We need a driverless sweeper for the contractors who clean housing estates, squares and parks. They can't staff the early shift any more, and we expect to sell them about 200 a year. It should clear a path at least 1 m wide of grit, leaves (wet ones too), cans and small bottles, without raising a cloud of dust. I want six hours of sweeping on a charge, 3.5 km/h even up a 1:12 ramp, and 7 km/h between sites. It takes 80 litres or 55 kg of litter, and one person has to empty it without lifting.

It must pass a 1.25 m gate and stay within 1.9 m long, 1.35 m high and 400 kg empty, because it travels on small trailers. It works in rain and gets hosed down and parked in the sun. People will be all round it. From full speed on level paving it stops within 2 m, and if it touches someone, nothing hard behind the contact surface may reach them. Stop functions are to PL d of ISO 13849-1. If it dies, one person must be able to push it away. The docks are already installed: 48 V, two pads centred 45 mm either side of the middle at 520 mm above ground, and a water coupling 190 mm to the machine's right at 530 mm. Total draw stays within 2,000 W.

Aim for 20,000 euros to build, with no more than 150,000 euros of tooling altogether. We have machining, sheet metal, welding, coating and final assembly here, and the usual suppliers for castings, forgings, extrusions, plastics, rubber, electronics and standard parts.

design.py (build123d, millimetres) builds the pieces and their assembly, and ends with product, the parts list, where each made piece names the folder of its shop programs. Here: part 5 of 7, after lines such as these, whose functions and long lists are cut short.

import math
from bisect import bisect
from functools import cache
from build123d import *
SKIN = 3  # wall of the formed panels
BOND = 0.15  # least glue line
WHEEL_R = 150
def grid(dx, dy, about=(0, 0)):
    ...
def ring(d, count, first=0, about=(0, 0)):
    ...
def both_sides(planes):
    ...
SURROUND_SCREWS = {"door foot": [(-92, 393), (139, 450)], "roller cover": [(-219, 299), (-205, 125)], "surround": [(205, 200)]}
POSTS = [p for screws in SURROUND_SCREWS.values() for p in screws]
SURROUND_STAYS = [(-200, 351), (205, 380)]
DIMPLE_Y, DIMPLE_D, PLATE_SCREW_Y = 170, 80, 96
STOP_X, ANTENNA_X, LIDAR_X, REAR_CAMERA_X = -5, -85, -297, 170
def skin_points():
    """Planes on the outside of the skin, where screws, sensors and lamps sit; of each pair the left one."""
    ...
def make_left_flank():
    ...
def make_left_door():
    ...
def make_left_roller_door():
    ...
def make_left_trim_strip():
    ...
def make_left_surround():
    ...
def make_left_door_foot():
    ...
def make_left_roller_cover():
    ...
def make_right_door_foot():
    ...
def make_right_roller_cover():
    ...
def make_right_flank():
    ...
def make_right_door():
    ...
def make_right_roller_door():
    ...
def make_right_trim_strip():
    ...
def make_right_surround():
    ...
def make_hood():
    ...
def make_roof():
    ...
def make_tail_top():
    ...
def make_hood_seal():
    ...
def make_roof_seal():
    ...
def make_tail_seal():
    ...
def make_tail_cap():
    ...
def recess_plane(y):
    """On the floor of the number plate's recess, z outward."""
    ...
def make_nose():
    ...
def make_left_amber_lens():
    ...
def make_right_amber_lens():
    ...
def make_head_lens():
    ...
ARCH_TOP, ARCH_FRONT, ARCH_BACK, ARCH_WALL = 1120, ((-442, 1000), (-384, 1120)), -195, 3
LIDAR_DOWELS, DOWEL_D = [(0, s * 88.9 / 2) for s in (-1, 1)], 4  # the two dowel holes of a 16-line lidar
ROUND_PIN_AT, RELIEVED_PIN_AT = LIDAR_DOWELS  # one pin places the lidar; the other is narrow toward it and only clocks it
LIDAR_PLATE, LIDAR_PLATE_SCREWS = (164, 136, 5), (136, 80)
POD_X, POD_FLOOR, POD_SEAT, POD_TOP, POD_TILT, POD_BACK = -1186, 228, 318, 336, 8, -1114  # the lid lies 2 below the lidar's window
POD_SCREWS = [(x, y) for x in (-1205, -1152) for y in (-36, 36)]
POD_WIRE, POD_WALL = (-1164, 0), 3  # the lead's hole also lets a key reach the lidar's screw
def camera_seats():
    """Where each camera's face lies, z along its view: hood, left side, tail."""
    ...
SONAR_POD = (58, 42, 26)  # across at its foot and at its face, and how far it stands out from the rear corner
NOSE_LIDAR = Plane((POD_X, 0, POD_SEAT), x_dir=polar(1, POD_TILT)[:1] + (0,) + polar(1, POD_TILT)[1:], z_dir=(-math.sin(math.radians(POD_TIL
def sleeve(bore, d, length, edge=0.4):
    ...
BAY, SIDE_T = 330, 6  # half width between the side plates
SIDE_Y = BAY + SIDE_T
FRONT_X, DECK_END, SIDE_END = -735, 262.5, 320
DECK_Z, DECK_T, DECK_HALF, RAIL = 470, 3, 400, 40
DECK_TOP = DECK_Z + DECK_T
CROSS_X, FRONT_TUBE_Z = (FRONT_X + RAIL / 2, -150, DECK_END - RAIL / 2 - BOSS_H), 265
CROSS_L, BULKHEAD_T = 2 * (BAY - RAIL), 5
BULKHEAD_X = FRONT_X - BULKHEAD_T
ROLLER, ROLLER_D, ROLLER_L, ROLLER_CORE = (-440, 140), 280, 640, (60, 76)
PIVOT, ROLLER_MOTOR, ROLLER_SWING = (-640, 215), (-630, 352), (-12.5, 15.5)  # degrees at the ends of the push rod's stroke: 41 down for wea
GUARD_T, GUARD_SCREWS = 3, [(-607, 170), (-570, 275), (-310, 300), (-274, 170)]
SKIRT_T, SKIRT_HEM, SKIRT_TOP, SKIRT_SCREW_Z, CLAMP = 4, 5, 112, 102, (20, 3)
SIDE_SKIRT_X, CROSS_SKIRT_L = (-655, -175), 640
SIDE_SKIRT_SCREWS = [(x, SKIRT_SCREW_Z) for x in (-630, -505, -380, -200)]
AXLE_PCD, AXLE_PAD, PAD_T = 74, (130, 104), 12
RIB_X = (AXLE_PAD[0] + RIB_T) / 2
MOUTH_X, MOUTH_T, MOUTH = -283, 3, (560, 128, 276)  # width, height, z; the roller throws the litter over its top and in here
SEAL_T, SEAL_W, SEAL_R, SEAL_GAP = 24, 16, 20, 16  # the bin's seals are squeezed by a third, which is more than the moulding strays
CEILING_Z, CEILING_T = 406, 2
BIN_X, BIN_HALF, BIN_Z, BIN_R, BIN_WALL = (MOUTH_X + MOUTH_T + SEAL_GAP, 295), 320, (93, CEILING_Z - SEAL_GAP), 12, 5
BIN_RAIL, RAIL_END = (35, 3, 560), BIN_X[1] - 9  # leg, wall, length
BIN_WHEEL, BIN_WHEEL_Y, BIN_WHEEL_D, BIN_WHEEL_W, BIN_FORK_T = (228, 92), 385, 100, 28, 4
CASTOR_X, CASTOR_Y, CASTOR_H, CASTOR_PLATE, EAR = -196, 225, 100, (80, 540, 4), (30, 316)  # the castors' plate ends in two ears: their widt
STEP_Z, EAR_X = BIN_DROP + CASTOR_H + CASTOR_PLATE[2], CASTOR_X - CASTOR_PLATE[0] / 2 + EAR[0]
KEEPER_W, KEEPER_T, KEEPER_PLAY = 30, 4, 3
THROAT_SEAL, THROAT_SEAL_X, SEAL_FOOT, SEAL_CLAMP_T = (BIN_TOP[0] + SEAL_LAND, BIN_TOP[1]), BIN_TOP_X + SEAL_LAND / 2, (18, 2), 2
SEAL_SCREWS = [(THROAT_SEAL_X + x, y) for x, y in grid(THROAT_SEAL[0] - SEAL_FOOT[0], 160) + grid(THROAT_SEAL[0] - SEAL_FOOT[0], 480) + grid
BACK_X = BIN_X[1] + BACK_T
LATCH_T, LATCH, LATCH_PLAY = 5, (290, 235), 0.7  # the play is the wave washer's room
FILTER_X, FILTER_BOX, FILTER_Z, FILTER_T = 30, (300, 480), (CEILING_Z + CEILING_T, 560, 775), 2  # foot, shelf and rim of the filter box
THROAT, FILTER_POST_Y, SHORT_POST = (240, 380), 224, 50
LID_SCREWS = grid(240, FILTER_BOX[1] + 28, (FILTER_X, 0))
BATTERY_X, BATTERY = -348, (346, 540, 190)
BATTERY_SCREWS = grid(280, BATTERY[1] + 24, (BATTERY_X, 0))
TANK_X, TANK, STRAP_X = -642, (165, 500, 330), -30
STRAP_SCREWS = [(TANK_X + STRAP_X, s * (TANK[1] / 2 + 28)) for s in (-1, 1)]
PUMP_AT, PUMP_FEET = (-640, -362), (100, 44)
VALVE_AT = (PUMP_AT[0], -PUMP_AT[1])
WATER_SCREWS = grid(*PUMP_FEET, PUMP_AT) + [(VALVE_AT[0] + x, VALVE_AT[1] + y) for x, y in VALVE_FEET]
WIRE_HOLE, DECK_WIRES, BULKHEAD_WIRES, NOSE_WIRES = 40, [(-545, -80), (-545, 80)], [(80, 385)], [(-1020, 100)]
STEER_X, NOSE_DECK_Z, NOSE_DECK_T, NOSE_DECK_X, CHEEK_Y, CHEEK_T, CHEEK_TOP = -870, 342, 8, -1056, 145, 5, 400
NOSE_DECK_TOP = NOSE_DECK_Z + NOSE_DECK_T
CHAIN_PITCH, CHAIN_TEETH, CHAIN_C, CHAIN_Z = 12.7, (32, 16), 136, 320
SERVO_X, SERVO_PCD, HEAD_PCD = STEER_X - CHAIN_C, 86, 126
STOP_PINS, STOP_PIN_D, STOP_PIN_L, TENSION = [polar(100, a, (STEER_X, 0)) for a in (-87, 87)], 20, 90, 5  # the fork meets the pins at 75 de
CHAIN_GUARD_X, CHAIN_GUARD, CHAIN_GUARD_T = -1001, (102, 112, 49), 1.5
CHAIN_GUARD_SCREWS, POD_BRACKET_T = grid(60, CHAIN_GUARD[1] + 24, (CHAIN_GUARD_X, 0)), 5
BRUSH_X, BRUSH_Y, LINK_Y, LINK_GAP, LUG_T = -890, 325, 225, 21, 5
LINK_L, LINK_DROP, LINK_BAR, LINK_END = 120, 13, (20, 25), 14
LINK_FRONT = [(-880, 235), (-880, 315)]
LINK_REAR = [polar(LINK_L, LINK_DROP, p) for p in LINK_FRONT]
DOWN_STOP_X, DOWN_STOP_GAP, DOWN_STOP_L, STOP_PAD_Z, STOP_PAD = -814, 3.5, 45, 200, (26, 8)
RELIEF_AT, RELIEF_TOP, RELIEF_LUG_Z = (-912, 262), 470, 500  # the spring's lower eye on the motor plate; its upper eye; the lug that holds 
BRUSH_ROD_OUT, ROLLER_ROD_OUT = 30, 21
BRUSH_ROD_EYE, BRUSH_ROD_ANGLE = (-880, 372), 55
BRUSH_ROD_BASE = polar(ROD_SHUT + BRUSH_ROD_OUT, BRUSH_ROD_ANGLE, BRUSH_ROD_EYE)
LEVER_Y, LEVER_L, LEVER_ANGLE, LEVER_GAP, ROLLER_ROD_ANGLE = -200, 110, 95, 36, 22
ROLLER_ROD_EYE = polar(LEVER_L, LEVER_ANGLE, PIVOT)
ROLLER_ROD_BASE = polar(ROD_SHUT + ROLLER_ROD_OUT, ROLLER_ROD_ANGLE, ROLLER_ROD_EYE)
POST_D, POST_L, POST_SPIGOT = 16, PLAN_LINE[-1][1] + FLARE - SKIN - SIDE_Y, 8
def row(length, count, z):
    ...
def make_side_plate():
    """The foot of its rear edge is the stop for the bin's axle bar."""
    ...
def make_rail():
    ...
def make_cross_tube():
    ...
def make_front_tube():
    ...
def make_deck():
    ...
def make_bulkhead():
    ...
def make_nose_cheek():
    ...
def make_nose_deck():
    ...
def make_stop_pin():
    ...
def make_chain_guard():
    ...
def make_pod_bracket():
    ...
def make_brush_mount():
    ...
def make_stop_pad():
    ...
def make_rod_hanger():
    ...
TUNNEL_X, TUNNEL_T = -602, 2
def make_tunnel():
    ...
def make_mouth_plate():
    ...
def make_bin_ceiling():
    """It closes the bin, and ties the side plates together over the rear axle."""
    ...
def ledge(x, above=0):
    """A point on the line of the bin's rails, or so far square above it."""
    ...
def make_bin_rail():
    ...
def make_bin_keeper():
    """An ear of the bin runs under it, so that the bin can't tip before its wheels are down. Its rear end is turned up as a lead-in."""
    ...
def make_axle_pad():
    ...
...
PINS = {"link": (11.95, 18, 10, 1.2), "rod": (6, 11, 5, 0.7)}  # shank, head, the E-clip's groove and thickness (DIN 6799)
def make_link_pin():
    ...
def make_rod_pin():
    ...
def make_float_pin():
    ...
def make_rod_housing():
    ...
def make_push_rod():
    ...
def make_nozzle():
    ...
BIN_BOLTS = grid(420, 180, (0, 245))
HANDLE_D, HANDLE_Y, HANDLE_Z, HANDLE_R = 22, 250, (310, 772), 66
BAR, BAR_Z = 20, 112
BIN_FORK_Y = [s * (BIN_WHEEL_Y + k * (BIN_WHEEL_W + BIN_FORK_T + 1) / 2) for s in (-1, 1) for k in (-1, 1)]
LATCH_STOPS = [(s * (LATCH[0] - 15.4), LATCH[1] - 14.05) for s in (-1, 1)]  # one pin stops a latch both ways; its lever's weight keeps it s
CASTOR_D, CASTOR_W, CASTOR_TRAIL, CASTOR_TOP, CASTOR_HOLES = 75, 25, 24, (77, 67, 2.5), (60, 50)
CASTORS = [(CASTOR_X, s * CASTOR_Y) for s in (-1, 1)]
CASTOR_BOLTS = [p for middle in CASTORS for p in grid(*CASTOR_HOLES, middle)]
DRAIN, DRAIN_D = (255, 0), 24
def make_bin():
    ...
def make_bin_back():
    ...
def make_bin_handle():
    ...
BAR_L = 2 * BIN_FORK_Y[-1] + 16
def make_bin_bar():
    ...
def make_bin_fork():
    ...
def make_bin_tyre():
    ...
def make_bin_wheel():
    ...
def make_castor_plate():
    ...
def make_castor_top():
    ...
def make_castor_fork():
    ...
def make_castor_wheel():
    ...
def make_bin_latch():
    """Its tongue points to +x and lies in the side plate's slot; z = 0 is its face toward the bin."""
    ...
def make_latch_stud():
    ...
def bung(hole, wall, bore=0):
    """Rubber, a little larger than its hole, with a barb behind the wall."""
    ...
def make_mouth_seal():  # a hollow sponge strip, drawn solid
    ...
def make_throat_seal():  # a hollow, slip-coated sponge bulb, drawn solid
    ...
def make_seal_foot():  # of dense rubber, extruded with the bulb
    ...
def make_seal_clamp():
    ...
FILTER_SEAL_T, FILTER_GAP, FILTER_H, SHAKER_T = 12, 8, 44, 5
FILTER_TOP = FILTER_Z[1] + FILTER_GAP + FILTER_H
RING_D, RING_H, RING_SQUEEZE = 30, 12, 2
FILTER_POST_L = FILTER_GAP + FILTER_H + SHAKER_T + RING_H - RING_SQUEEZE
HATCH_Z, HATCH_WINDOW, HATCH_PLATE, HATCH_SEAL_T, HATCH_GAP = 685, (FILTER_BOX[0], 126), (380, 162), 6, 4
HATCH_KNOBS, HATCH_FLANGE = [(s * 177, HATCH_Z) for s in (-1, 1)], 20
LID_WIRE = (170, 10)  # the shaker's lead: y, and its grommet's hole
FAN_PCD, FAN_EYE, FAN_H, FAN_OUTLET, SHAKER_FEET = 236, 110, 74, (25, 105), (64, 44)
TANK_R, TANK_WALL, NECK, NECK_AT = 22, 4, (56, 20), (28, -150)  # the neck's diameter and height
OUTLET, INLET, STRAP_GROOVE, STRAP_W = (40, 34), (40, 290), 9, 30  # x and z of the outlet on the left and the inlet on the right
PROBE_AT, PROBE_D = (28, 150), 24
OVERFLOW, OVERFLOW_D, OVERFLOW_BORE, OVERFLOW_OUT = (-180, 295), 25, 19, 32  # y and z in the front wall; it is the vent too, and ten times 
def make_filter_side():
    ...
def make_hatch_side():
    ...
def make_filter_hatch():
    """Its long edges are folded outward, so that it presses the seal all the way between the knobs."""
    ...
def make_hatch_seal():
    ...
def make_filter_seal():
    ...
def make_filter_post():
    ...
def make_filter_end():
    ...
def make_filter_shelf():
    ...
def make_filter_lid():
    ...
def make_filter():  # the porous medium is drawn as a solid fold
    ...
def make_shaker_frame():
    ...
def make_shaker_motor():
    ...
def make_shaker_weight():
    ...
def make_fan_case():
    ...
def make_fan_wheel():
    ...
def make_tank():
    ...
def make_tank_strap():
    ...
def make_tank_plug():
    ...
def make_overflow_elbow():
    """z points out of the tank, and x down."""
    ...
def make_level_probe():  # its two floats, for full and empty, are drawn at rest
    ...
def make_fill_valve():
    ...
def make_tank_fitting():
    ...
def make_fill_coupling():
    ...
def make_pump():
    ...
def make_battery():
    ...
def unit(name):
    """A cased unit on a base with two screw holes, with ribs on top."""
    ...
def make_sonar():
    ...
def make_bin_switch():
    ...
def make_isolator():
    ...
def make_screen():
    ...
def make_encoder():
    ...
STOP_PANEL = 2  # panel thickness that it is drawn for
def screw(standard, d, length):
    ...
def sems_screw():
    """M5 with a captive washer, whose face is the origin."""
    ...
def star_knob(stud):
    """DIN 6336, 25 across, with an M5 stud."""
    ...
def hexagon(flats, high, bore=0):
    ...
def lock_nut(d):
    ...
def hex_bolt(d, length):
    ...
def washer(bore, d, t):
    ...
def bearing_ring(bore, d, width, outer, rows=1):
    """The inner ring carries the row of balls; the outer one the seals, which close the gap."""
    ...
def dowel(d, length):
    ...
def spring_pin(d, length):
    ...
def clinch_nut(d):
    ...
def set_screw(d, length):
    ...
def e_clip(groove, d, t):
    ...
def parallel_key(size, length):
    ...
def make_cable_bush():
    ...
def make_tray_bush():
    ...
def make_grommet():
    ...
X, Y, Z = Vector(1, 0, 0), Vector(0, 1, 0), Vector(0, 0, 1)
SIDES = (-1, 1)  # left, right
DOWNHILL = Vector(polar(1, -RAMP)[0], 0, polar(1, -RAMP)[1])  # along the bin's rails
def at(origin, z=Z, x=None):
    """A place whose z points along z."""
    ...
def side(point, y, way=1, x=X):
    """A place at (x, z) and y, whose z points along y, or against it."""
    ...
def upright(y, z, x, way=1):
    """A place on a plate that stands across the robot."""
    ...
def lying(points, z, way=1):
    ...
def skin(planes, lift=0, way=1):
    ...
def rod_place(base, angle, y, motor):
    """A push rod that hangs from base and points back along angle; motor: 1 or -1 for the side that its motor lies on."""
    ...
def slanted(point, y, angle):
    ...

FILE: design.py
def places():
    points, pads = skin_points(), pad_seats()
    pad_planes = [p for name, seats in pads.items() if name != "hood" for p in both_sides([seat for _, seat in seats])]
    axles = [side((0, WHEEL_R), s * AXLE_Y, s) for s in SIDES]
    on_axles = lambda z, spots=((0, 0),): [axle * Pos(*p, z) for axle in axles for p in spots]
    drive = side((STEER_X, DRIVE_R), 0)
    steer, servo = Pos(STEER_X, 0), Pos(SERVO_X, 0)
    spindles = [side(ROLLER, 0, s, X) for s in SIDES]
    housings = [side(ROLLER, s * (ARM_FACE + ARM_T), s, X * -s) for s in SIDES]
    motor = side(ROLLER_MOTOR, 0)
    brushes = [TILTED * Pos(BRUSH_X, s * BRUSH_Y) for s in SIDES]
    belt_cover = side(ROLLER, ARM_FACE + ARM_T, 1, (math.cos(math.radians(BELT_ANGLE)), 0, math.sin(math.radians(BELT_ANGLE))))
    plate_top = MOTOR_PLATE_Z + MOTOR_PLATE_T
    lugs = lambda y: [Pos(0, y + s * (LINK_GAP + LUG_T) / 2) for s in SIDES]
    rods = [rod_place(BRUSH_ROD_BASE, BRUSH_ROD_ANGLE, s * LINK_Y, 1) for s in SIDES] + [rod_place(ROLLER_ROD_BASE, ROLLER_ROD_ANGLE, LEVER_Y, 1)]
    link_pins = [side(p, s * (LINK_Y + GRIP / 2), s) for s in SIDES for p in LINK_REAR + LINK_FRONT]
    rod_pins = [side(p, s * (LINK_Y + GRIP / 2), s) for s in SIDES for p in (BRUSH_ROD_BASE, BRUSH_ROD_EYE)] + [side(ROLLER_ROD_BASE, LEVER_Y - GRIP / 2, -1)]
    float_pin = side(ROLLER_ROD_EYE, LEVER_Y - LEVER_GRIP / 2, -1)
    rail_x, rail_z = ledge(RAIL_END, -BIN_RAIL[1])
    guides = lambda x, way=1: [upright(s * ARM_Y, GUIDE_Z, x, way) for s in SIDES]
    arm_screws = [(ARM_END - along, s * ARM_Y) for s in SIDES for along in GUIDE_SCREWS]
    down_stops = [(DOWN_STOP_X, s * LINK_Y) for s in SIDES]
    stop_tip = LINK_REAR[0][1] - (LINK_REAR[0][0] - DOWN_STOP_X + 4) * math.tan(math.radians(LINK_DROP)) - LINK_BAR[1] / 2 / math.cos(math.radians(LINK_DROP)) - DOWN_STOP_GAP
    reliefs = [(RELIEF_FOOT.X, s * RELIEF_FOOT.Y) for s in SIDES]
    hangers = lambda seats: skin(both_sides([plane for plane, _ in seats]))
    castors = lying(CASTORS, STEP_Z - CASTOR_PLATE[2])
    cover_ends = lambda inside: [upright(BOARD_AT[1], TRAY_Z, BOARD_AT[0] + s * ((COVER[0] - COVER_T) / 2 - inside), -s) for s in SIDES]
    terminals = lambda lift: [at((DECK_END + TAIL_T + CHARGE_BLOCK[2] - CONTACT_SLEEVE_L - lift, s * CHARGE_Y, CHARGE_Z), -X, Z) for s in SIDES]
    filter_posts = [(FILTER_X, s * FILTER_POST_Y) for s in SIDES]
    hatch = side((FILTER_X, HATCH_Z), FILTER_BOX[1] / 2 + FILTER_T)
    side_skirts = [side((0, 0), y, -1) for y in (-SIDE_Y - GUARD_T, SIDE_Y + GUARD_T + SKIRT_T)]
    cross_skirts = [upright(0, 0, x, -1) for x in (TUNNEL_X, MOUTH_X)]
    skirt_spots = [side(p, s * (SIDE_Y + GUARD_T), s) for s in SIDES for p in SIDE_SKIRT_SCREWS] + [p * Pos(*q) for p in cross_skirts for q in row(CROSS_SKIRT_L, 4, SKIRT_SCREW_Z)]
    latches = [at((BACK_X, s * LATCH[0], LATCH[1]), X, Y * s) for s in SIDES]
    lidars = [Pos(LIDAR_X, 0, ARCH_TOP + LIDAR_PLATE[2]), NOSE_LIDAR.location]
    hood_camera, side_camera, rear_camera = camera_seats()
    tail = DECK_END + TAIL_T
    block = upright(0, CHARGE_Z, tail)
    shaker = Pos(FILTER_X, 0, FILTER_TOP + SHAKER_T)
    fan, tank = Pos(FILTER_X, 0, FILTER_Z[2] + FILTER_T), Pos(TANK_X, 0, DECK_TOP)
    return {
        "Side plate": [Pos(0, s * (BAY + SIDE_T / 2)) for s in SIDES],
        "Rail": [at((FRONT_X, s * (BAY - RAIL / 2), DECK_Z - RAIL / 2), X) for s in SIDES],
        "Cross tube": [side((x, DECK_Z - RAIL / 2), -CROSS_L / 2) for x in CROSS_X],
        "Front tube": [side((CROSS_X[0], FRONT_TUBE_Z), -BAY)],
        "Nose cheek": [Pos(0, s * (CHEEK_Y + CHEEK_T / 2)) for s in SIDES],
        "Stop pin": lying(STOP_PINS, NOSE_DECK_TOP - STOP_PIN_L),
        "Brush mount": lugs(-LINK_Y) + lugs(LINK_Y),
        "Rod hanger": lugs(LEVER_Y),
        "Stop pad": lying(down_stops, STOP_PAD_Z),
        "Down stop": lying(down_stops, stop_tip - DOWN_STOP_L, -1),
        "Down stop nut": lying(down_stops, STOP_PAD_Z, -1),
        "Relief lug": [at((*p, RELIEF_LUG_Z), Z, -X) for p in reliefs],
        "Relief spring": lying(reliefs, RELIEF_FOOT.Z),
        "Lower eye bolt": [TILTED * Pos(RELIEF_AT[0], y, plate_top + EYE_UP) for _, y in reliefs],
        "Upper eye bolt": lying(reliefs, RELIEF_TOP, -1),
        "Eye nut": [p for x, y in reliefs for p in (TILTED * at((RELIEF_AT[0], y, MOTOR_PLATE_Z), -Z), at((x, y, RELIEF_LUG_Z), -Z), at((x, y, RELIEF_LUG_Z + LUG_T)))],
        "Lead stay": [steer * Pos(0, 0, LEAD_STAY_Z - FORMER_T)],
        "Bin keeper": [Pos(0, s * (BAY - KEEPER_W / 2)) for s in SIDES],
        "Bin rail": [at(Vector(rail_x, -BAY, rail_z) - DOWNHILL * BIN_RAIL[2], DOWNHILL, Y), at((rail_x, BAY, rail_z), -DOWNHILL, -Y)],
        "Axle rib": [Rot(0, 0, turn) * Pos(s * RIB_X, 0) for turn in (180, 0) for s in SIDES],
        "Bin switch": [upright(*BIN_SWITCH, BACK_X - 2)],
        "Switch nut": [upright(*BIN_SWITCH, SWITCH_LUG_X, -1), upright(*BIN_SWITCH, SWITCH_LUG_X + SWITCH_LUG_T)],
        "Axle pad": on_axles(-PAD_T),
        "Pivot boss": [side(PIVOT, s * (ARM_FACE - 25.5), s) for s in SIDES],
        "Panel post": [side(p, s * SIDE_Y, s) for s in SIDES for p in POSTS],
        "Surround stay": [side(p, s * (SIDE_Y + POST_L - BOND), -s) for s in SIDES for p in SURROUND_STAYS],
        "Stay screw": [side(p, s * BAY, -s) for s in SIDES for p in SURROUND_STAYS],
        "Short post": [upright(*p, FORMER_X[3] + FORMER_T / 2) for p in TAIL_POSTS] + [belt_cover * Pos(x, 0) for x in BELT_POSTS],
        "Stringer": [at((FORMER_X[k] + FORMER_T / 2, s * y, z), X) for k, y, z in STRINGERS for s in SIDES],
        "Filter side": [Pos(FILTER_X, 0) * Rot(0, 0, 180)],
        "Hatch side": [Pos(FILTER_X, 0)],
        "Hatch seal": [hatch],
        "Filter hatch": [hatch * Pos(0, 0, HATCH_GAP)],
        "Hatch knob": [hatch * Pos(x, 0, HATCH_GAP + FILTER_T) for x, _ in HATCH_KNOBS],
        "Hatch nut": [hatch * at((x, 0, -FILTER_T), -Z) for x, _ in HATCH_KNOBS],
        "Filter post": lying(filter_posts, FILTER_Z[1]),
        "Filter end": [Pos(FILTER_X + s * (FILTER_BOX[0] + FILTER_T) / 2, 0) for s in SIDES],
        "Filter shelf": [Pos(FILTER_X, 0, FILTER_Z[1] - FILTER_T)],
        "Stub axle": axles,
        "Axle bolt": on_axles(10, ring(AXLE_PCD, 4, 45)),
        "Wheel bearing": [axle * Pos(0, 0, z) for axle in axles for z in HUB_SEATS],
        "Hub spacer": on_axles(HUB_SEATS[0] + 15),
        "Axle washer": on_axles(HUB_FACE),
        "Axle nut": on_axles(HUB_FACE + 3),
        "Hub cap": on_axles(HUB_FACE + 8),
        "Rear wheel": on_axles(TYRE_MIDDLE),
        "Wheel bolt": on_axles(HUB_FACE + RIM_T, ring(HUB_PCD, 6)),
        "Steering": [steer],
        "Head bolt": lying(ring(HEAD_PCD, 4, 0, (STEER_X, 0)), NOSE_DECK_TOP + 12),
        "Taper bearing": [at((STEER_X, 0, CONE_Z[0] + TAPER_T), -Z), at((STEER_X, 0, CONE_Z[1] - TAPER_T))],
        "Stem seal": [steer * Pos(0, 0, NOSE_DECK_Z + 0.5)],
        "Stem nut": [steer * Pos(0, 0, CONE_Z[1])],
        "Encoder magnet": [steer * Pos(0, 0, STEM_TOP)],
        "Head cap": [steer * Pos(0, 0, HEAD_TOP)],
        "Cap screw": lying(ring(CAP_PCD, 3, 0, (STEER_X, 0)), HEAD_TOP + CAP_T),
        "Steering encoder": [steer * Pos(0, 0, HEAD_TOP + CAP_T)],
        "Encoder screw": lying(ring(ENCODER_PCD, 2, 90, (STEER_X, 0)), HEAD_TOP + CAP_T + 3),
        "Crown bolt": [steer * p for p in lying(CROWN_BOLTS, CROWN_Z, -1)],
        "Stem sprocket": [steer * Pos(0, 0, SPROCKET_Z)],
        "Sprocket bolt": [steer * p for p in lying(SPROCKET_BOLTS, SPROCKET_Z + SPROCKET_T)],
        "Servo": [servo * Pos(0, 0, NOSE_DECK_TOP)],
        "Servo bolt": lying(ring(SERVO_PCD, 4, 45, (SERVO_X, 0)), NOSE_DECK_Z - 1.6, -1),
        "Slot washer": lying(ring(SERVO_PCD, 4, 45, (SERVO_X, 0)), NOSE_DECK_Z, -1) + [motor * Pos(*p, ARM_FACE + ARM_T) for p in ring(MOTOR_PCD, 4)],
        "Servo sprocket": [servo * Pos(0, 0, SPROCKET_Z)],
        "Sprocket set screw": [at((SERVO_X, 20, SPROCKET_Z - 9), Y)],
        "Drive key": [servo * Pos(6.5, 0, NOSE_DECK_TOP - 38), spindles[1] * Pos(6.5, 0, KEY_Y)],
        "Chain": [steer * Pos(0, 0, CHAIN_Z)],
        "Chain guard": lying([(CHAIN_GUARD_X, 0)], NOSE_DECK_Z, -1),
        "Chain guard screw": lying(CHAIN_GUARD_SCREWS, NOSE_DECK_Z - CHAIN_GUARD_T, -1),
        "Drive": [drive],
        "Brake lever": [drive * at((BRAKE_LEVER[0], 0, BRAKE_LEVER[1]), -X)],
        "Reducer bolt": [drive * at((*p, LEG_Y - FORK_T), -Z) for p in ring(CASE_PCD, 6)],
        "Rim bolt": [drive * Pos(*p, 32) for p in ring(OUTPUT_PCD, 5)],
        "Pivot bush": [side(PIVOT, s * (ARM_FACE - 25.5), s) for s in SIDES],
        "Pivot shaft": [side(PIVOT, 0)],
        "Lever hub": [side(PIVOT, LEVER_Y)],
        "Lift lever": [Pos(0, LEVER_Y + s * (LEVER_GAP + LUG_T) / 2) for s in SIDES],
        "Lever pin": [at((PIVOT[0] - 20, LEVER_Y, PIVOT[1]), X)],
        "Idler arm": [Pos(0, -ARM_FACE - ARM_T / 2)],
        "Drive arm": [Pos(0, ARM_FACE + ARM_T / 2)],
        "End washer": [side(PIVOT, s * (ARM_FACE + ARM_T), s) for s in SIDES] + [p * Pos(0, 0, SPINDLE_END) for p in spindles],
        "End bolt": [side(PIVOT, s * (ARM_FACE + ARM_T + 2), s) for s in SIDES] + [p * Pos(0, 0, SPINDLE_END + 2) for p in spindles],
        "Bearing housing": housings,
        "Housing screw": [h * Pos(*p, 8) for h in housings for p in ring(HOUSING_PCD, 3, 90)],
        "Roller bearing": [p * Pos(0, 0, JOURNAL) for p in spindles],
        "Bearing circlip": [h * Pos(0, 0, CIRCLIP_Z) for h in housings],
        "Roller spindle": spindles,
        "Drive dog": [p * at((-37.5, 0, DOG_Y), X) for p in spindles],
        "Spindle sleeve": [spindles[0] * Pos(0, 0, JOURNAL + BEARING_W)],
        "Roller": [spindles[1]],
        "Roller motor": [motor],
        "Motor screw": [motor * Pos(*p, ARM_FACE + ARM_T + 1.6) for p in ring(MOTOR_PCD, 4)],
        "Pulley set screw": [motor * at((12, 0, SET_SCREW_Y), X)],
        "Roller belt": [Pos(0, BELT_Y)],
        "Belt cover": [belt_cover],
        "Belt cover screw": [belt_cover * Pos(x, 0, SHORT_POST + BELT_COVER_T) for x in BELT_POSTS],
        "Guard plate": [Pos(0, s * (SIDE_Y + GUARD_T / 2)) for s in SIDES],
        "Guard screw": [side(p, s * (SIDE_Y + GUARD_T), s) for s in SIDES for p in GUARD_SCREWS],
        "Door post": skin(both_sides(points["roller door"][1:]), -SKIN - door_post_length()),
        "Side skirt": side_skirts,
        "Front skirt": cross_skirts[:1],
        "Rear skirt": cross_skirts[1:],
        "Side clamp": [p * Pos(0, 0, lift) for p, lift in zip(side_skirts, (SKIRT_T, -CLAMP[1]))],
        "Cross clamp": [p * Pos(0, 0, SKIRT_T) for p in cross_skirts],
        "Skirt screw": [p * Pos(0, 0, SKIRT_T + CLAMP[1]) for p in skirt_spots],
        "Skirt nut": [p * at((0, 0, -(GUARD_T, GUARD_T, TUNNEL_T, MOUTH_T)[k // 4]), -Z) for k, p in enumerate(skirt_spots)],
        "Rod housing": rods,
        "Push rod": [p * Pos(0, 0, out) for p, out in zip(rods, (BRUSH_ROD_OUT, BRUSH_ROD_OUT, ROLLER_ROD_OUT))],
        "Rod pin": rod_pins,
        "Float pin": [float_pin],
        "Pin spacer": [side(ROLLER_ROD_EYE, LEVER_Y + s * (LEVER_GAP / 2 - 0.2), -s) for s in SIDES],
        "Rod clip": [p * Pos(0, 0, -grip - PIN_PLAY - 0.02 - PINS["rod"][3]) for grip, pins in ((GRIP, rod_pins), (LEVER_GRIP, [float_pin])) for p in pins],
        "Lift link": [slanted(p, s * LINK_Y, LINK_DROP) for s in SIDES for p in LINK_FRONT],
        "Link bush": [side(p, s * LINK_Y - LINK_BAR[0] / 2) for s in SIDES for pair in zip(LINK_FRONT, LINK_REAR) for p in pair],
        "Link pin": link_pins,
        "Link clip": [p * Pos(0, 0, -GRIP - PIN_PLAY - 0.02 - PINS["link"][3]) for p in link_pins],
        "Motor plate": [TILTED * at((0, 0, MOTOR_PLATE_Z + MOTOR_PLATE_T / 2), Z * s) for s in SIDES],
        "Carrier cheek": lugs(-LINK_Y) + lugs(LINK_Y),
        "Brush motor": [p * Pos(0, 0, plate_top) for p in brushes],
        "Gearbox screw": [p * at((*q, MOTOR_PLATE_Z), -Z) for p in brushes for q in ring(GEARBOX_PCD, 4, 45)],
        "Brush": brushes,
        "Brush key": [p * Pos(4.5, 0, DISC_Z[1] + 17) for p in brushes],
        "Brush washer": [p * at((0, 0, DISC_Z[1]), -Z) for p in brushes],
        "Brush screw": [p * at((0, 0, DISC_Z[1] - 2), -Z) for p in brushes],
        "Disc bolt": [p * at((*q, DISC_Z[0]), -Z) for p in brushes for q in ring(FLANGE_PCD, 3, 60)],
        "Nozzle": [TILTED * Pos(NOZZLE[0], s * NOZZLE[1], MOTOR_PLATE_Z) for s in SIDES],
        "Bumper": [Pos(BUMPER_CENTRE, 0, BUMPER_Z)],
        "Bumper arm": [at((ARM_END, s * ARM_Y, BUMPER_Z), -X, Y * s) for s in SIDES],
        "Bumper hanger": [Pos(HANGER_X, 0) * Rot(0, 0, turn) for turn in (180, 0)],
        "Guide bush": guides(HANGER_X - (HANGER_L - HANGER_T) / 2) + guides(HANGER_X + (HANGER_L - HANGER_T) / 2, -1),
        "Guide rod": guides(ARM_END),
        "Spring seat": guides(SEAT_X - SEAT_L / 2),
        "Seat pin": [at((SEAT_X, s * ARM_Y, GUIDE_Z + SEAT_D / 2), -Z) for s in SIDES],
        "Bumper spring": guides(SPRING_X[0]),
        "Arm washer": lying(arm_screws, BUMPER_Z + ARM_TUBE[1] / 2),
        "Arm screw": lying(arm_screws, BUMPER_Z + ARM_TUBE[1] / 2 + 1.6),
        "Wheel guard nut": [side(p, s * (CHEEK_Y + CHEEK_T - WHEEL_GUARD_T), -s) for s in SIDES for p in WHEEL_GUARD_BOLTS],
        "Wheel guard bolt": [side(p, s * (CHEEK_Y + CHEEK_T + HANGER_T), s) for s in SIDES for p in WHEEL_GUARD_BOLTS],
        "Castor top": castors,
        "Castor fork": castors,
        "Castor wheel": [p * side((CASTOR_TRAIL, CASTOR_D / 2 - CASTOR_H), 0) for p in castors],
        "Castor bolt": lying(CASTOR_BOLTS, STEP_Z - CASTOR_PLATE[2] - CASTOR_TOP[2], -1),
        "Castor washer": lying(CASTOR_BOLTS, STEP_Z + BIN_WALL),
        "Castor nut": lying(CASTOR_BOLTS, STEP_Z + BIN_WALL + 2),
        "Seal screw": lying(SEAL_SCREWS, CEILING_Z - SEAL_FOOT[1] - SEAL_CLAMP_T, -1),
        "Seal nut": lying(SEAL_SCREWS, CEILING_Z + CEILING_T),
        "Bin bolt": [upright(*p, BACK_X) for p in BIN_BOLTS],
        "Bin washer": [upright(*p, BIN_X[1] - BIN_WALL, -1) for p in BIN_BOLTS],
        "Bin nut": [upright(*p, BIN_X[1] - BIN_WALL - 2, -1) for p in BIN_BOLTS],
        "Bin bung": lying([DRAIN], BIN_Z[0], -1),
        "Bin handle": [Pos(BACK_X + HANDLE_D / 2, 0)],
        "Bin bar": [side((BACK_X + BAR / 2, BAR_Z), -BAR_L / 2)],
        "Bin fork": [Pos(0, y) for y in BIN_FORK_Y],
        "Bin wheel": [side(BIN_WHEEL, s * BIN_WHEEL_Y) for s in SIDES],
        "Bin axle": [side(BIN_WHEEL, s * (BIN_FORK_Y[-1] + BIN_FORK_T / 2), s) for s in SIDES],
        "Bin axle nut": [side(BIN_WHEEL, s * (BIN_FORK_Y[-2] - BIN_FORK_T / 2), -s) for s in SIDES],
        "Bin latch": latches,
        "Latch stud": latches,
        "Latch spring": [p * Pos(0, 0, LATCH_T + 0.1) for p in latches],
        "Latch washer": [p * Pos(0, 0, LATCH_T + LATCH_PLAY) for p in latches],
        "Latch nut": [p * Pos(0, 0, LATCH_T + LATCH_PLAY + 1.6) for p in latches],
        "Mouth seal": [upright(0, MOUTH[2], MOUTH_X + MOUTH_T)],
        "Throat seal": [Pos(THROAT_SEAL_X, 0, CEILING_Z - SEAL_T)],
        "Filter seal": [Pos(FILTER_X, 0, FILTER_Z[1])],
        "Filter": [Pos(FILTER_X, 0, FILTER_Z[1] + FILTER_GAP)],
        "Shaker frame": [Pos(FILTER_X, 0, FILTER_TOP)],
        "Shaker ring": lying(filter_posts, FILTER_TOP + SHAKER_T),
        "Ring washer": lying(filter_posts, FILTER_Z[1] + FILTER_POST_L),
        "Filter screw": lying(filter_posts, FILTER_Z[1] + FILTER_POST_L + 2),
        "Shaker motor": [shaker],
        "Shaker weight": [shaker * at((0, 0, 26), Y)],
        "Shaker screw": [shaker * Pos(*p, 4) for p in grid(*SHAKER_FEET)],
        "Lid screw": lying(LID_SCREWS, FILTER_Z[2] + FILTER_T),
        "Lid nut": lying(LID_SCREWS, FILTER_Z[2] - FILTER_T, -1),
        "Grommet": [fan * Pos(0, LID_WIRE[0])],
        "Fan": [fan],
        "Fan nut": [fan * at((*p, -FILTER_T), -Z) for p in ring(FAN_PCD, 4, 45)[1:]],
        "Fan screw": [fan * Pos(*p, 3) for p in ring(FAN_PCD, 4, 45)[1:]],
        "Tank": [tank],
        "Tank strap": [tank * Pos(STRAP_X, 0)],
        "Tank plug": [tank * Pos(*NECK_AT, TANK[2] + NECK[1])],
        "Tank fitting": [tank * at((x, s * TANK[1] / 2, z), Y * s) for s, (x, z) in zip(SIDES, (OUTLET, INLET))],
        "Fill coupling": [upright(*FILLER, tail)],
        "Overflow elbow": [tank * at((-TANK[0] / 2, *OVERFLOW), -X, -Z)],
        "Level probe": [tank * Pos(*PROBE_AT, TANK[2])],
        "Fill valve": lying([VALVE_AT], DECK_TOP),
        "Strap screw": lying(STRAP_SCREWS, DECK_TOP + 1.5),
        "Pump": lying([PUMP_AT], DECK_TOP),
        "Pump screw": lying(WATER_SCREWS, DECK_TOP + 3),
        "Pump nut": lying(WATER_SCREWS, DECK_Z, -1),
        "Deck nut": lying(BATTERY_SCREWS + STRAP_SCREWS, DECK_Z, -1),
        "Battery": lying([(BATTERY_X, 0)], DECK_TOP),
        "Battery screw": lying(BATTERY_SCREWS, DECK_TOP + 4),
        **{name: lying(spots, TRAY_Z) for name, (_, spots) in UNITS.items()},
        "Unit screw": lying(unit_screws(), TRAY_Z + 3),
        "Tray nut": lying(unit_screws() + COVER_SCREWS, TRAY_Z - TRAY_T, -1),
        "Standoff": lying(grid(*BOARD_HOLES, BOARD_AT), TRAY_Z - TRAY_T),
        "Control board": lying([BOARD_AT], TRAY_Z + BOARD_LIFT),
        "Board screw": lying(grid(*BOARD_HOLES, BOARD_AT), TRAY_Z + BOARD_LIFT + BOARD[2]),
        "Board cover": lying([BOARD_AT], TRAY_Z),
        "Lead seal": cover_ends(0),
        "Lead wall": cover_ends(LEAD_SEAL[2]),
        "Cover screw": lying(COVER_SCREWS, TRAY_Z + COVER_T),
        "Fan duct": [upright(0, DUCT_Z, DECK_END - DUCT[2])],
        "Dock eye": [upright(*DOCK_EYE, tail)],
        "Tail screw": [upright(*p, tail) for p in TAIL_POSTS + TAIL_SCREWS],
        "Screen": [upright(0, SCREEN_Z, tail)],
        "Screen screw": [upright(*p, DECK_END, -1) for p in SCREEN_SCREWS],
        "Charge block": [block],
        "Block screw": [upright(*p, tail + CHARGE_BLOCK[2]) for p in CHARGE_SCREWS],
        "Block nut": [upright(*p, DECK_END, -1) for p in CHARGE_SCREWS],
        "Charge contact": [block * Pos(s * CHARGE_Y, 0, CHARGE_BLOCK[2]) for s in SIDES],
        "Contact sleeve": terminals(-CONTACT_SLEEVE_L),
        "Contact bush": [upright(s * CHARGE_Y, CHARGE_Z, DECK_END, -1) for s in SIDES],
        "Contact lug": terminals(0),
        "Contact dowel": [block * Pos(s * CHARGE_Y + CONTACT_DOWEL_Y, 0, CHARGE_BLOCK[2] + CONTACT_DOWEL_IN - 10) for s in SIDES],
        "Contact washer": terminals(CONTACT_LUG[1]),
        "Contact screw": terminals(CONTACT_LUG[1] + 1.6),
        "Isolator": [upright(*ISOLATOR, tail)],
        "Panel nut": [upright(*p, DECK_END, -1) for p in (ISOLATOR, FILLER)],
        "Stop nut": skin(points["stop"], STOP_PANEL - SKIN - BOND - STOP_BRACKET_T),
        "Screw boss": skin(both_sides([hood_seat()])) + [upright(*p, DECK_END) for p in TAIL_SCREWS],
        "Latch stop": [upright(*p, BIN_X[1]) for p in LATCH_STOPS],
        "Cable bush": lying(DECK_WIRES, DECK_TOP) + [upright(*p, BULKHEAD_X, -1) for p in BULKHEAD_WIRES] + lying(NOSE_WIRES, NOSE_DECK_TOP) + lying([(STEER_X, 0)], LEAD_STAY_Z),
        "Tray bush": lying(TRAY_WIRES, TRAY_Z - TRAY_T, -1),
        "Bond pad": skin(pad_planes),
        "Hood stud": skin(both_sides([seat for _, seat in pads["hood"]])),
        "Pad screw": skin(pad_planes, -PAD_H - FORMER_T, -1),
        "Seam strap": skin(both_sides(strap_seats())),
        "Finger pad": skin(both_sides([finger_seat()])),
        "Finger screw": skin(both_sides([finger_seat()]), -PAD_H - FORMER_T, -1),
        "Flank hanger": hangers(hanger_seats()[:-1]),
        "Flare hanger": hangers(hanger_seats()[-1:]),
        "Flank nut": [p * at((0, 0, -FORMER_T), -Z) for p in hangers(hanger_seats())],
        "Flank screw": lying(flank_screws(), DECK_TOP),
        "Door screw": skin(both_sides(door_screw_seats())),
        "Surround screw": skin(both_sides([p for name in SURROUND_SCREWS for p in points[name]])),
        "Hood screw": skin(both_sides(points["hood"])),
        "Plate screw": skin([recess_plane(s * PLATE_SCREW_Y) for s in SIDES], NUMBER_PLATE[2]),
        "Plate nut": skin(both_sides([plate_tab()]), -FORMER_T, -1),
        "Sonar": skin(both_sides(points["nose sonar"]) + both_sides(points["flank sonar"]) + both_sides([p.offset(out) for p, out in zip(points["tail sonar"], (SONAR_POD[2], 0))])) + [upright(*p, tail) for p in REAR_SONARS],
        "Lamp": skin(both_sides(points["tail lamp"])),
        "Camera": skin([hood_camera, *both_sides([side_camera]), rear_camera]),
        "Stop button": skin(points["stop"]),
        "Antenna": skin(points["antenna"]),
        "Antenna nut": skin(points["antenna"], -SKIN - 0.05, -1),
        "Lidar": lidars,
        "Lidar screw": [lidars[0] * at((0, 0, -LIDAR_PLATE[2]), -Z), lidars[1] * at((0, 0, -POD_WALL - 2), -Z)],
        "Lidar washer": [lidars[1] * at((0, 0, -POD_WALL), -Z)],
        "Lidar plate": [Pos(LIDAR_X, 0, ARCH_TOP)],
        "Lidar dowel": [lidars[0] * Pos(*ROUND_PIN_AT, -LIDAR_PLATE[2])],
        "Diamond pin": [lidars[0] * Pos(*RELIEVED_PIN_AT, -LIDAR_PLATE[2])],  # pressed in with its lands square to the line of the two pins
        "Arch screw": [lidars[0] * Pos(*p) for p in grid(*LIDAR_PLATE_SCREWS)],
        "Pod screw": lying(POD_SCREWS, POD_FLOOR - POD_BRACKET_T, -1),
    }


if __name__ == "__main__":
    AT = places()
    HERE = Location()

    def each(name, part):
        return [place * part for place in AT[name]]

    assembly = Compound(children=[
        *each("Side plate", make_side_plate()),  # Side plate
        *each("Rail", make_rail()),  # Rail
        *each("Cross tube", make_cross_tube()),  # Cross tube
        *each("Front tube", make_front_tube()),  # Front tube
        HERE * make_deck(),  # Deck-1
        *each("Deck nut", clinch_nut(6)),  # Deck nut
        *each("Pump nut", clinch_nut(4)),  # Pump nut
        HERE * make_bulkhead(),  # Bulkhead-1
        *each("Nose cheek", make_nose_cheek()),  # Nose cheek
        HERE * make_nose_deck(),  # Nose deck-1
        *each("Stop pin", make_stop_pin()),  # Stop pin
        HERE * make_pod_bracket(),  # Pod bracket-1
        *each("Brush mount", make_brush_mount()),  # Brush mount
        *each("Stop pad", make_stop_pad()),  # Stop pad
        *each("Rod hanger", make_rod_hanger()),  # Rod hanger
        HERE * make_tunnel(),  # Tunnel-1
        HERE * make_mouth_plate(),  # Mouth plate-1
        *each("Bin rail", make_bin_rail()),  # Bin rail
        *each("Bin keeper", make_bin_keeper()),  # Bin keeper
        HERE * make_bin_ceiling(),  # Bin ceiling-1
        HERE * make_switch_lug(),  # Switch lug-1
        *each("Bin switch", make_bin_switch()),  # Bin switch
        *each("Switch nut", hexagon(17, 4, BIN_SWITCH_D)),  # Switch nut
        *each("Axle pad", make_axle_pad()),  # Axle pad
        *each("Axle rib", make_axle_rib()),  # Axle rib
        *each("Pivot boss", make_pivot_boss()),  # Pivot boss
        *each("Panel post", make_panel_post()),  # Panel post
        *each("Short post", make_short_post()),  # Short post
        HERE * make_hood_former(),  # Hood former-1
        *each("Relief lug", make_relief_lug()),  # Relief lug
        *each("Lead stay", make_lead_stay()),  # Lead stay
        HERE * make_front_former(),  # Front former-1
        HERE * make_middle_former(),  # Middle former-1
        HERE * make_tail_former(),  # Tail former-1
        HERE * make_nose_former(),  # Nose former-1
        *each("Stringer", make_stringer()),  # Stringer
        *each("Screw boss", make_screw_boss()),  # Screw boss
        HERE * make_tray(),  # Tray-1
        *each("Lead wall", make_lead_wall()),  # Lead wall
        *each("Tray nut", clinch_nut(4)),  # Tray nut
        *each("Cable bush", make_cable_bush()),  # Cable bush
        *each("Tray bush", make_tray_bush()),  # Tray bush
        *each("Filter side", make_filter_side()),  # Filter side
        *each("Hatch side", make_hatch_side()),  # Hatch side
        *each("Hatch nut", clinch_nut(5)),  # Hatch nut
        *each("Filter end", make_filter_end()),  # Filter end
        *each("Filter shelf", make_filter_shelf()),  # Filter shelf
        *each("Filter post", make_filter_post()),  # Filter post
        *each("Stub axle", make_stub_axle()),  # Stub axle
        *each("Axle bolt", hex_bolt(10, 20)),  # Axle bolt
        *each("Stub axle", make_wheel_hub()),  # Wheel hub
        *each("Wheel bearing", bearing_ring(25, 52, 15, outer=False)),  # Wheel bearing inner ring
        *each("Wheel bearing", bearing_ring(25, 52, 15, outer=True)),  # Wheel bearing outer ring
        *each("Hub spacer", make_hub_spacer()),  # Hub spacer
        *each("Axle washer", washer(20.2, 32, 3)),  # Axle washer
        *each("Axle nut", hexagon(30, 10, 20)),  # Axle nut
        *each("Hub cap", make_hub_cap()),  # Hub cap
        *each("Rear wheel", make_rear_rim()),  # Rear rim
        *each("Rear wheel", make_rear_tyre()),  # Rear tyre
        *each("Wheel bolt", hex_bolt(8, 16)),  # Wheel bolt
        *each("Steering", make_steering_head()),  # Steering head
        *each("Head bolt", hex_bolt(8, 20)),  # Head bolt
        *each("Taper bearing", make_taper_outer_ring()),  # Taper cup
        *each("Taper bearing", make_taper_inner_ring()),  # Taper cone
        *each("Stem seal", washer(STEM_SHOULDER, TAPER_OD, 8)),  # Stem seal
        *each("Steering", make_steering_stem()),  # Steering stem
        *each("Stem nut", washer(TAPER_BORE, 70, 11)),  # Stem nut
        *each("Encoder magnet", washer(30, 44, 3)),  # Encoder magnet
        *each("Head cap", make_head_cap()),  # Head cap
        *each("Cap screw", screw("ISO4762", 4, 10)),  # Cap screw
        *each("Steering encoder", make_encoder()),  # Steering encoder
        *each("Encoder screw", screw("ISO4762", 4, 8)),  # Encoder screw
        *each("Steering", make_fork_crown()),  # Fork crown
        *each("Steering", make_fork_leg()),  # Fork leg
        *each("Crown bolt", hex_bolt(8, 25)),  # Crown bolt
        *each("Stem sprocket", make_stem_sprocket()),  # Stem sprocket
        *each("Sprocket bolt", hex_bolt(8, 20)),  # Sprocket bolt
        *each("Servo", make_servo_case()),  # Servo case
        *each("Servo", make_servo_shaft()),  # Servo shaft
        *each("Slot washer", washer(6.4, 12, 1.6)),  # Slot washer
        *each("Servo bolt", hex_bolt(6, 20)),  # Servo bolt
        *each("Servo sprocket", make_servo_sprocket()),  # Servo sprocket
        *each("Sprocket set screw", set_screw(6, 10)),  # Sprocket set screw
        *each("Drive key", parallel_key(6, 20)),  # Drive key
        *each("Chain", make_chain()),  # Chain
        *each("Chain guard", make_chain_guard()),  # Chain guard
        *each("Chain guard screw", screw("ISO7380", 5, 8)),  # Chain guard screw
        *each("Drive", make_drive_reducer()),  # Drive reducer
        *each("Drive", make_drive_stator()),  # Drive stator
        *each("Drive", make_drive_brake()),  # Drive brake
        *each("Brake lever", make_brake_lever()),  # Brake lever
        *each("Drive", make_drive_encoder()),  # Drive encoder
        *each("Drive", make_drive_rotor()),  # Drive rotor
        *each("Drive", make_drive_output()),  # Drive output
        *each("Drive", make_drive_rim()),  # Drive rim
        *each("Drive", make_drive_tyre()),  # Drive tyre
        *each("Reducer bolt", hex_bolt(8, 25)),  # Reducer bolt
        *each("Rim bolt", hex_bolt(8, 16)),  # Rim bolt
        *each("Pivot bush", sleeve(25, 32 + BUSH_TIGHT, 25)),  # Pivot bush
        *each("Pivot shaft", make_pivot_shaft()),  # Pivot shaft
        *each("Lever hub", make_lever_hub()),  # Lever hub
        *each("Lift lever", make_lift_lever()),  # Lift lever
        *each("Lever pin", spring_pin(8, 40)),  # Lever pin
        *each("Idler arm", make_idler_arm()),  # Idler arm
        *each("Drive arm", make_drive_arm()),  # Drive arm
        *each("End washer", washer(8.4, 24, 2)),  # End washer
        *each("End bolt", hex_bolt(8, 16)),  # End bolt
        *each("Bearing housing", make_bearing_housing()),  # Bearing housing
        *each("Housing screw", screw("ISO4762", 6, 16)),  # Housing screw
        *each("Roller bearing", bearing_ring(20, 47, BEARING_W, outer=False, rows=2)),  # Roller bearing inner ring
        *each("Roller bearing", bearing_ring(20, 47, BEARING_W, outer=True, rows=2)),  # Roller bearing outer ring
        *each("Bearing circlip", make_bearing_circlip()),  # Bearing circlip
        *each("Roller spindle", make_roller_spindle()),  # Roller spindle
        *each("Drive dog", spring_pin(8, 75)),  # Drive dog
        *each("Spindle sleeve", make_spindle_sleeve()),  # Spindle sleeve
        *each("Roller", make_roller_brush()),  # Roller brush
        *each("Roller", make_roller_pulley()),  # Roller pulley
        *each("Roller motor", make_roller_motor()),  # Roller motor
        *each("Roller motor", make_roller_rotor()),  # Roller rotor
        *each("Roller motor", make_motor_pulley()),  # Motor pulley
        *each("Pulley set screw", set_screw(5, 6)),  # Pulley set screw
        *each("Motor screw", screw("ISO4762", 6, 20)),  # Motor screw
        *each("Roller belt", make_roller_belt()),  # Roller belt
        *each("Belt cover", make_belt_cover()),  # Belt cover
        *each("Belt cover screw", screw("ISO7380", 5, 10)),  # Belt cover screw
        *each("Guard plate", make_guard_plate()),  # Guard plate
        *each("Guard screw", screw("ISO7380", 6, 10)),  # Guard screw
        *each("Door post", make_door_post()),  # Door post
        *each("Side skirt", make_side_skirt()),  # Side skirt
        *each("Front skirt", make_front_skirt()),  # Front skirt
        *each("Rear skirt", make_rear_skirt()),  # Rear skirt
        *each("Side clamp", make_side_clamp()),  # Side clamp
        *each("Cross clamp", make_cross_clamp()),  # Cross clamp
        *each("Skirt screw", screw("ISO7380", 5, 12)),  # Skirt screw
        *each("Skirt nut", clinch_nut(5)),  # Skirt nut
        *each("Rod housing", make_rod_housing()),  # Rod housing
        *each("Push rod", make_push_rod()),  # Push rod
        *each("Rod pin", make_rod_pin()),  # Rod pin
        *each("Float pin", make_float_pin()),  # Float pin
        *each("Pin spacer", sleeve(6.2, 12, 7.5)),  # Pin spacer
        *each("Rod clip", e_clip(5, 11, 0.7)),  # Rod clip
        *each("Lift link", make_lift_link()),  # Lift link
        *each("Link bush", sleeve(12, 16 + BUSH_TIGHT, 20)),  # Link bush
        *each("Link pin", make_link_pin()),  # Link pin
        *each("Link clip", e_clip(10, 20, 1.2)),  # Link clip
        *each("Motor plate", make_motor_plate()),  # Motor plate
        *each("Carrier cheek", make_carrier_cheek()),  # Carrier cheek
        *each("Brush motor", make_brush_motor()),  # Brush motor
        *each("Brush", make_brush_shaft()),  # Brush shaft
        *each("Gearbox screw", screw("ISO4762", 6, 16)),  # Gearbox screw
        *each("Brush", make_brush_flange()),  # Brush flange
        *each("Brush key", parallel_key(5, 20)),  # Brush key
        *each("Brush washer", washer(6.4, 24, 2)),  # Brush washer
        *each("Brush screw", screw("ISO4762", 6, 16)),  # Brush screw
        *each("Brush", make_brush_disc()),  # Brush disc
        *each("Brush", make_brush_bristles()),  # Brush bristles
        *each("Disc bolt", hex_bolt(8, 30)),  # Disc bolt
        *each("Nozzle", make_nozzle()),  # Nozzle
        *each("Down stop", hex_bolt(8, DOWN_STOP_L)),  # Down stop
        *each("Down stop nut", hexagon(13, 4, 8)),  # Down stop nut
        *each("Lower eye bolt", eye_bolt(25)),  # Lower eye bolt
        *each("Upper eye bolt", eye_bolt(60)),  # Upper eye bolt
        *each("Eye nut", hexagon(10, 5.2, 6)),  # Eye nut
        *each("Relief spring", make_relief_spring()),  # Relief spring
        *each("Bumper", make_bumper_bar()),  # Bumper bar
        *each("Bumper", make_safety_edge()),  # Safety edge
        *each("Bumper arm", make_bumper_arm()),  # Bumper arm
        *each("Bumper hanger", make_bumper_hanger()),  # Bumper hanger
        *each("Spring seat", make_spring_seat()),  # Spring seat
        *each("Bumper spring", make_bumper_spring()),  # Bumper spring
        *each("Guide bush", make_guide_bush()),  # Guide bush
        *each("Guide rod", make_guide_rod()),  # Guide rod
        *each("Seat pin", spring_pin(SEAT_PIN_D, SEAT_D)),  # Seat pin
        *each("Arm washer", washer(6.4, 18, 1.6)),  # Arm washer
        *each("Arm screw", screw("ISO7380", 6, 20)),  # Arm screw
        HERE * make_wheel_guard(),  # Wheel guard-1
        *each("Wheel guard nut", clinch_nut(6)),  # Wheel guard nut
        *each("Wheel guard bolt", hex_bolt(6, 12)),  # Wheel guard bolt
        HERE * make_bin(),  # Bin-1
        HERE * make_bin_back(),  # Bin back-1
        *each("Bin bolt", screw("ISO7380", 6, 20)),  # Bin bolt
        *each("Bin washer", washer(6.4, 24, 2)),  # Bin washer
        *each("Bin nut", lock_nut(6)),  # Bin nut
        *each("Bin bung", bung(DRAIN_D, BIN_WALL)),  # Bin bung
        *each("Bin handle", make_bin_handle()),  # Bin handle
        *each("Bin bar", make_bin_bar()),  # Bin bar
        *each("Bin fork", make_bin_fork()),  # Bin fork
        *each("Bin wheel", make_bin_wheel()),  # Bin wheel
        *each("Bin wheel", make_bin_tyre()),  # Bin tyre
        *each("Bin axle", screw("ISO4762", 8, 50)),  # Bin axle
        *each("Bin axle nut", lock_nut(8)),  # Bin axle nut
        HERE * make_castor_plate(),  # Castor plate-1
        *each("Castor top", make_castor_top()),  # Castor top
        *each("Castor fork", make_castor_fork()),  # Castor fork
        *each("Castor wheel", make_castor_wheel()),  # Castor wheel
        *each("Castor bolt", screw("ISO7380", 6, 25)),  # Castor bolt
        *each("Castor washer", washer(6.4, 24, 2)),  # Castor washer

        *each("Castor nut", lock_nut(6)),  # Castor nut
        *each("Latch stop", dowel(6, 10)),  # Latch stop
        *each("Latch stud", make_latch_stud()),  # Latch stud
        *each("Bin latch", make_bin_latch()),  # Bin latch
        *each("Latch spring", washer(8.4, 16, 0.5)),  # Latch spring
        *each("Latch washer", washer(6.4, 18, 1.6)),  # Latch washer
        *each("Latch nut", lock_nut(6)),  # Latch nut
        *each("Mouth seal", make_mouth_seal()),  # Mouth seal
        *each("Throat seal", make_throat_seal()),  # Throat seal
        HERE * make_seal_foot(),  # Seal foot-1
        HERE * make_seal_clamp(),  # Seal clamp-1
        *each("Seal screw", screw("ISO7380", 5, 10)),  # Seal screw
        *each("Seal nut", clinch_nut(5)),  # Seal nut
        *each("Filter seal", make_filter_seal()),  # Filter seal
        *each("Filter", make_filter()),  # Filter
        *each("Shaker frame", make_shaker_frame()),  # Shaker frame
        *each("Shaker ring", washer(POST_D + 0.5, RING_D, RING_H)),  # Shaker ring
        *each("Ring washer", washer(5.3, RING_D, 2)),  # Ring washer
        *each("Filter screw", star_knob(12)),  # Filter screw
        *each("Shaker motor", make_shaker_motor()),  # Shaker motor
        *each("Shaker weight", make_shaker_weight()),  # Shaker weight
        *each("Shaker screw", screw("ISO4762", 5, 8)),  # Shaker screw
        *each("Hatch seal", make_hatch_seal()),  # Hatch seal
        *each("Filter hatch", make_filter_hatch()),  # Filter hatch
        *each("Hatch knob", star_knob(12)),  # Hatch knob
        HERE * make_filter_lid(),  # Filter lid-1
        *each("Lid screw", screw("ISO4762", 5, 8)),  # Lid screw
        *each("Lid nut", clinch_nut(5)),  # Lid nut
        *each("Grommet", make_grommet()),  # Grommet
        *each("Fan", make_fan_case()),  # Fan case
        *each("Fan", make_fan_wheel()),  # Fan wheel
        *each("Fan screw", screw("ISO4762", 5, 12)),  # Fan screw
        *each("Fan nut", lock_nut(5)),  # Fan nut
        *each("Tank", make_tank()),  # Tank
        *each("Tank strap", make_tank_strap()),  # Tank strap
        *each("Tank plug", make_tank_plug()),  # Tank plug
        *each("Tank fitting", make_tank_fitting()),  # Tank fitting
        *each("Overflow elbow", make_overflow_elbow()),  # Overflow elbow
        *each("Level probe", make_level_probe()),  # Level probe
        *each("Fill valve", make_fill_valve()),  # Fill valve
        *each("Strap screw", screw("ISO7380", 6, 10)),  # Strap screw
        *each("Pump", make_pump()),  # Pump
        *each("Pump screw", screw("ISO4762", 4, 8)),  # Pump screw
        *each("Battery", make_battery()),  # Battery
        *each("Battery screw", hex_bolt(6, 12)),  # Battery screw
        *each("Motor driver", unit("Motor driver")),  # Motor driver
        *each("Small driver", unit("Small driver")),  # Small driver
        *each("Navigation unit", unit("Navigation unit")),  # Navigation unit
        *each("Contactor", unit("Contactor")),  # Contactor
        *each("Main fuse", unit("Main fuse")),  # Main fuse
        *each("Fuse block", unit("Fuse block")),  # Fuse block
        *each("Minus bar", unit("Minus bar")),  # Minus bar
        *each("Safety controller", unit("Safety controller")),  # Safety controller
        *each("Converter", unit("Converter")),  # Converter
        *each("Computer", unit("Computer")),  # Computer
        *each("Brake chopper", unit("Brake chopper")),  # Brake chopper
        *each("Sonar monitor", unit("Sonar monitor")),  # Sonar monitor
        *each("Tilt sensor", unit("Tilt sensor")),  # Tilt sensor
        *each("Unit screw", screw("ISO4762", 4, 8)),  # Unit screw
        *each("Standoff", washer(3, 4.2, 8)),  # Standoff
        *each("Control board", make_control_board()),  # Control board
        *each("Board screw", screw("ISO7045", 3, 6)),  # Board screw
        *each("Board cover", make_board_cover()),  # Board cover
        *each("Lead seal", make_lead_seal()),  # Lead seal
        *each("Cover screw", screw("ISO4762", 4, 6)),  # Cover screw
        HERE * make_tail_panel(),  # Tail panel-1
        *each("Fan duct", make_fan_duct()),  # Fan duct
        *each("Dock eye", make_sonar()),  # Dock eye
        *each("Tail screw", screw("ISO7380", 5, 8)),  # Tail screw
        *each("Screen", make_screen()),  # Screen
        *each("Screen screw", screw("ISO4762", 4, 8)),  # Screen screw
        *each("Charge block", make_charge_block()),  # Charge block
        *each("Block screw", screw("ISO4762", 5, 25)),  # Block screw
        *each("Block nut", lock_nut(5)),  # Block nut
        *each("Charge contact", make_charge_contact()),  # Charge contact
        *each("Contact sleeve", sleeve(6.4, CONTACT_SLEEVE, CONTACT_SLEEVE_L)),  # Contact sleeve
        *each("Contact bush", make_contact_bush()),  # Contact bush
        *each("Contact lug", make_contact_lug()),  # Contact lug
        *each("Contact dowel", dowel(DOWEL_D, 10)),  # Contact dowel
        *each("Contact washer", washer(6.4, 18, 1.6)),  # Contact washer
        *each("Contact screw", screw("ISO4762", 6, 35)),  # Contact screw
        *each("Isolator", make_isolator()),  # Isolator
        *each("Fill coupling", make_fill_coupling()),  # Fill coupling
        *each("Panel nut", hexagon(26, 2.5, 22)),  # Panel nut
        HERE * make_left_flank(),  # Left flank-1
        HERE * make_right_flank(),  # Right flank-1
        HERE * make_left_trim_strip(),  # Left trim strip-1
        HERE * make_right_trim_strip(),  # Right trim strip-1
        HERE * make_left_door(),  # Left door-1
        HERE * make_right_door(),  # Right door-1
        HERE * make_left_roller_door(),  # Left roller door-1
        HERE * make_right_roller_door(),  # Right roller door-1
        HERE * make_left_surround(),  # Left surround-1
        HERE * make_right_surround(),  # Right surround-1
        *each("Surround stay", make_surround_stay()),  # Surround stay
        *each("Stay screw", screw("ISO7380", 5, 12)),  # Stay screw
        HERE * make_left_door_foot(),  # Left door foot-1
        HERE * make_right_door_foot(),  # Right door foot-1
        HERE * make_left_roller_cover(),  # Left roller cover-1
        HERE * make_right_roller_cover(),  # Right roller cover-1
        HERE * make_nose(),  # Nose-1
        HERE * make_hood(),  # Hood-1
        HERE * make_roof(),  # Roof-1
        HERE * make_tail_top(),  # Tail top-1
        HERE * make_tail_cap(),  # Tail cap-1
        HERE * make_hood_seal(),  # Hood seal-1
        HERE * make_roof_seal(),  # Roof seal-1
        HERE * make_tail_seal(),  # Tail seal-1
        HERE * make_number_plate(),  # Number plate-1
        *each("Bond pad", make_bond_pad()),  # Bond pad
        *each("Hood stud", make_hood_stud()),  # Hood stud
        *each("Pad screw", sems_screw()),  # Pad screw
        *each("Seam strap", make_seam_strap()),  # Seam strap
        *each("Finger pad", make_finger_pad()),  # Finger pad
        *each("Finger screw", sems_screw()),  # Finger screw
        *each("Flank hanger", make_flank_hanger()),  # Flank hanger
        *each("Flare hanger", make_flare_hanger()),  # Flare hanger
        *each("Flank nut", clinch_nut(5)),  # Flank nut
        *each("Flank screw", sems_screw()),  # Flank screw
        *each("Door screw", screw("ISO7380", 5, 8)),  # Door screw
        *each("Surround screw", screw("ISO7380", 5, 12)),  # Surround screw
        *each("Hood screw", screw("ISO7380", 5, 10)),  # Hood screw
        *each("Plate screw", screw("ISO7380", 5, 10)),  # Plate screw
        *each("Plate nut", clinch_nut(5)),  # Plate nut
        HERE * make_head_lens(),  # Head lens-1
        HERE * make_left_amber_lens(),  # Left amber lens-1
        HERE * make_right_amber_lens(),  # Right amber lens-1
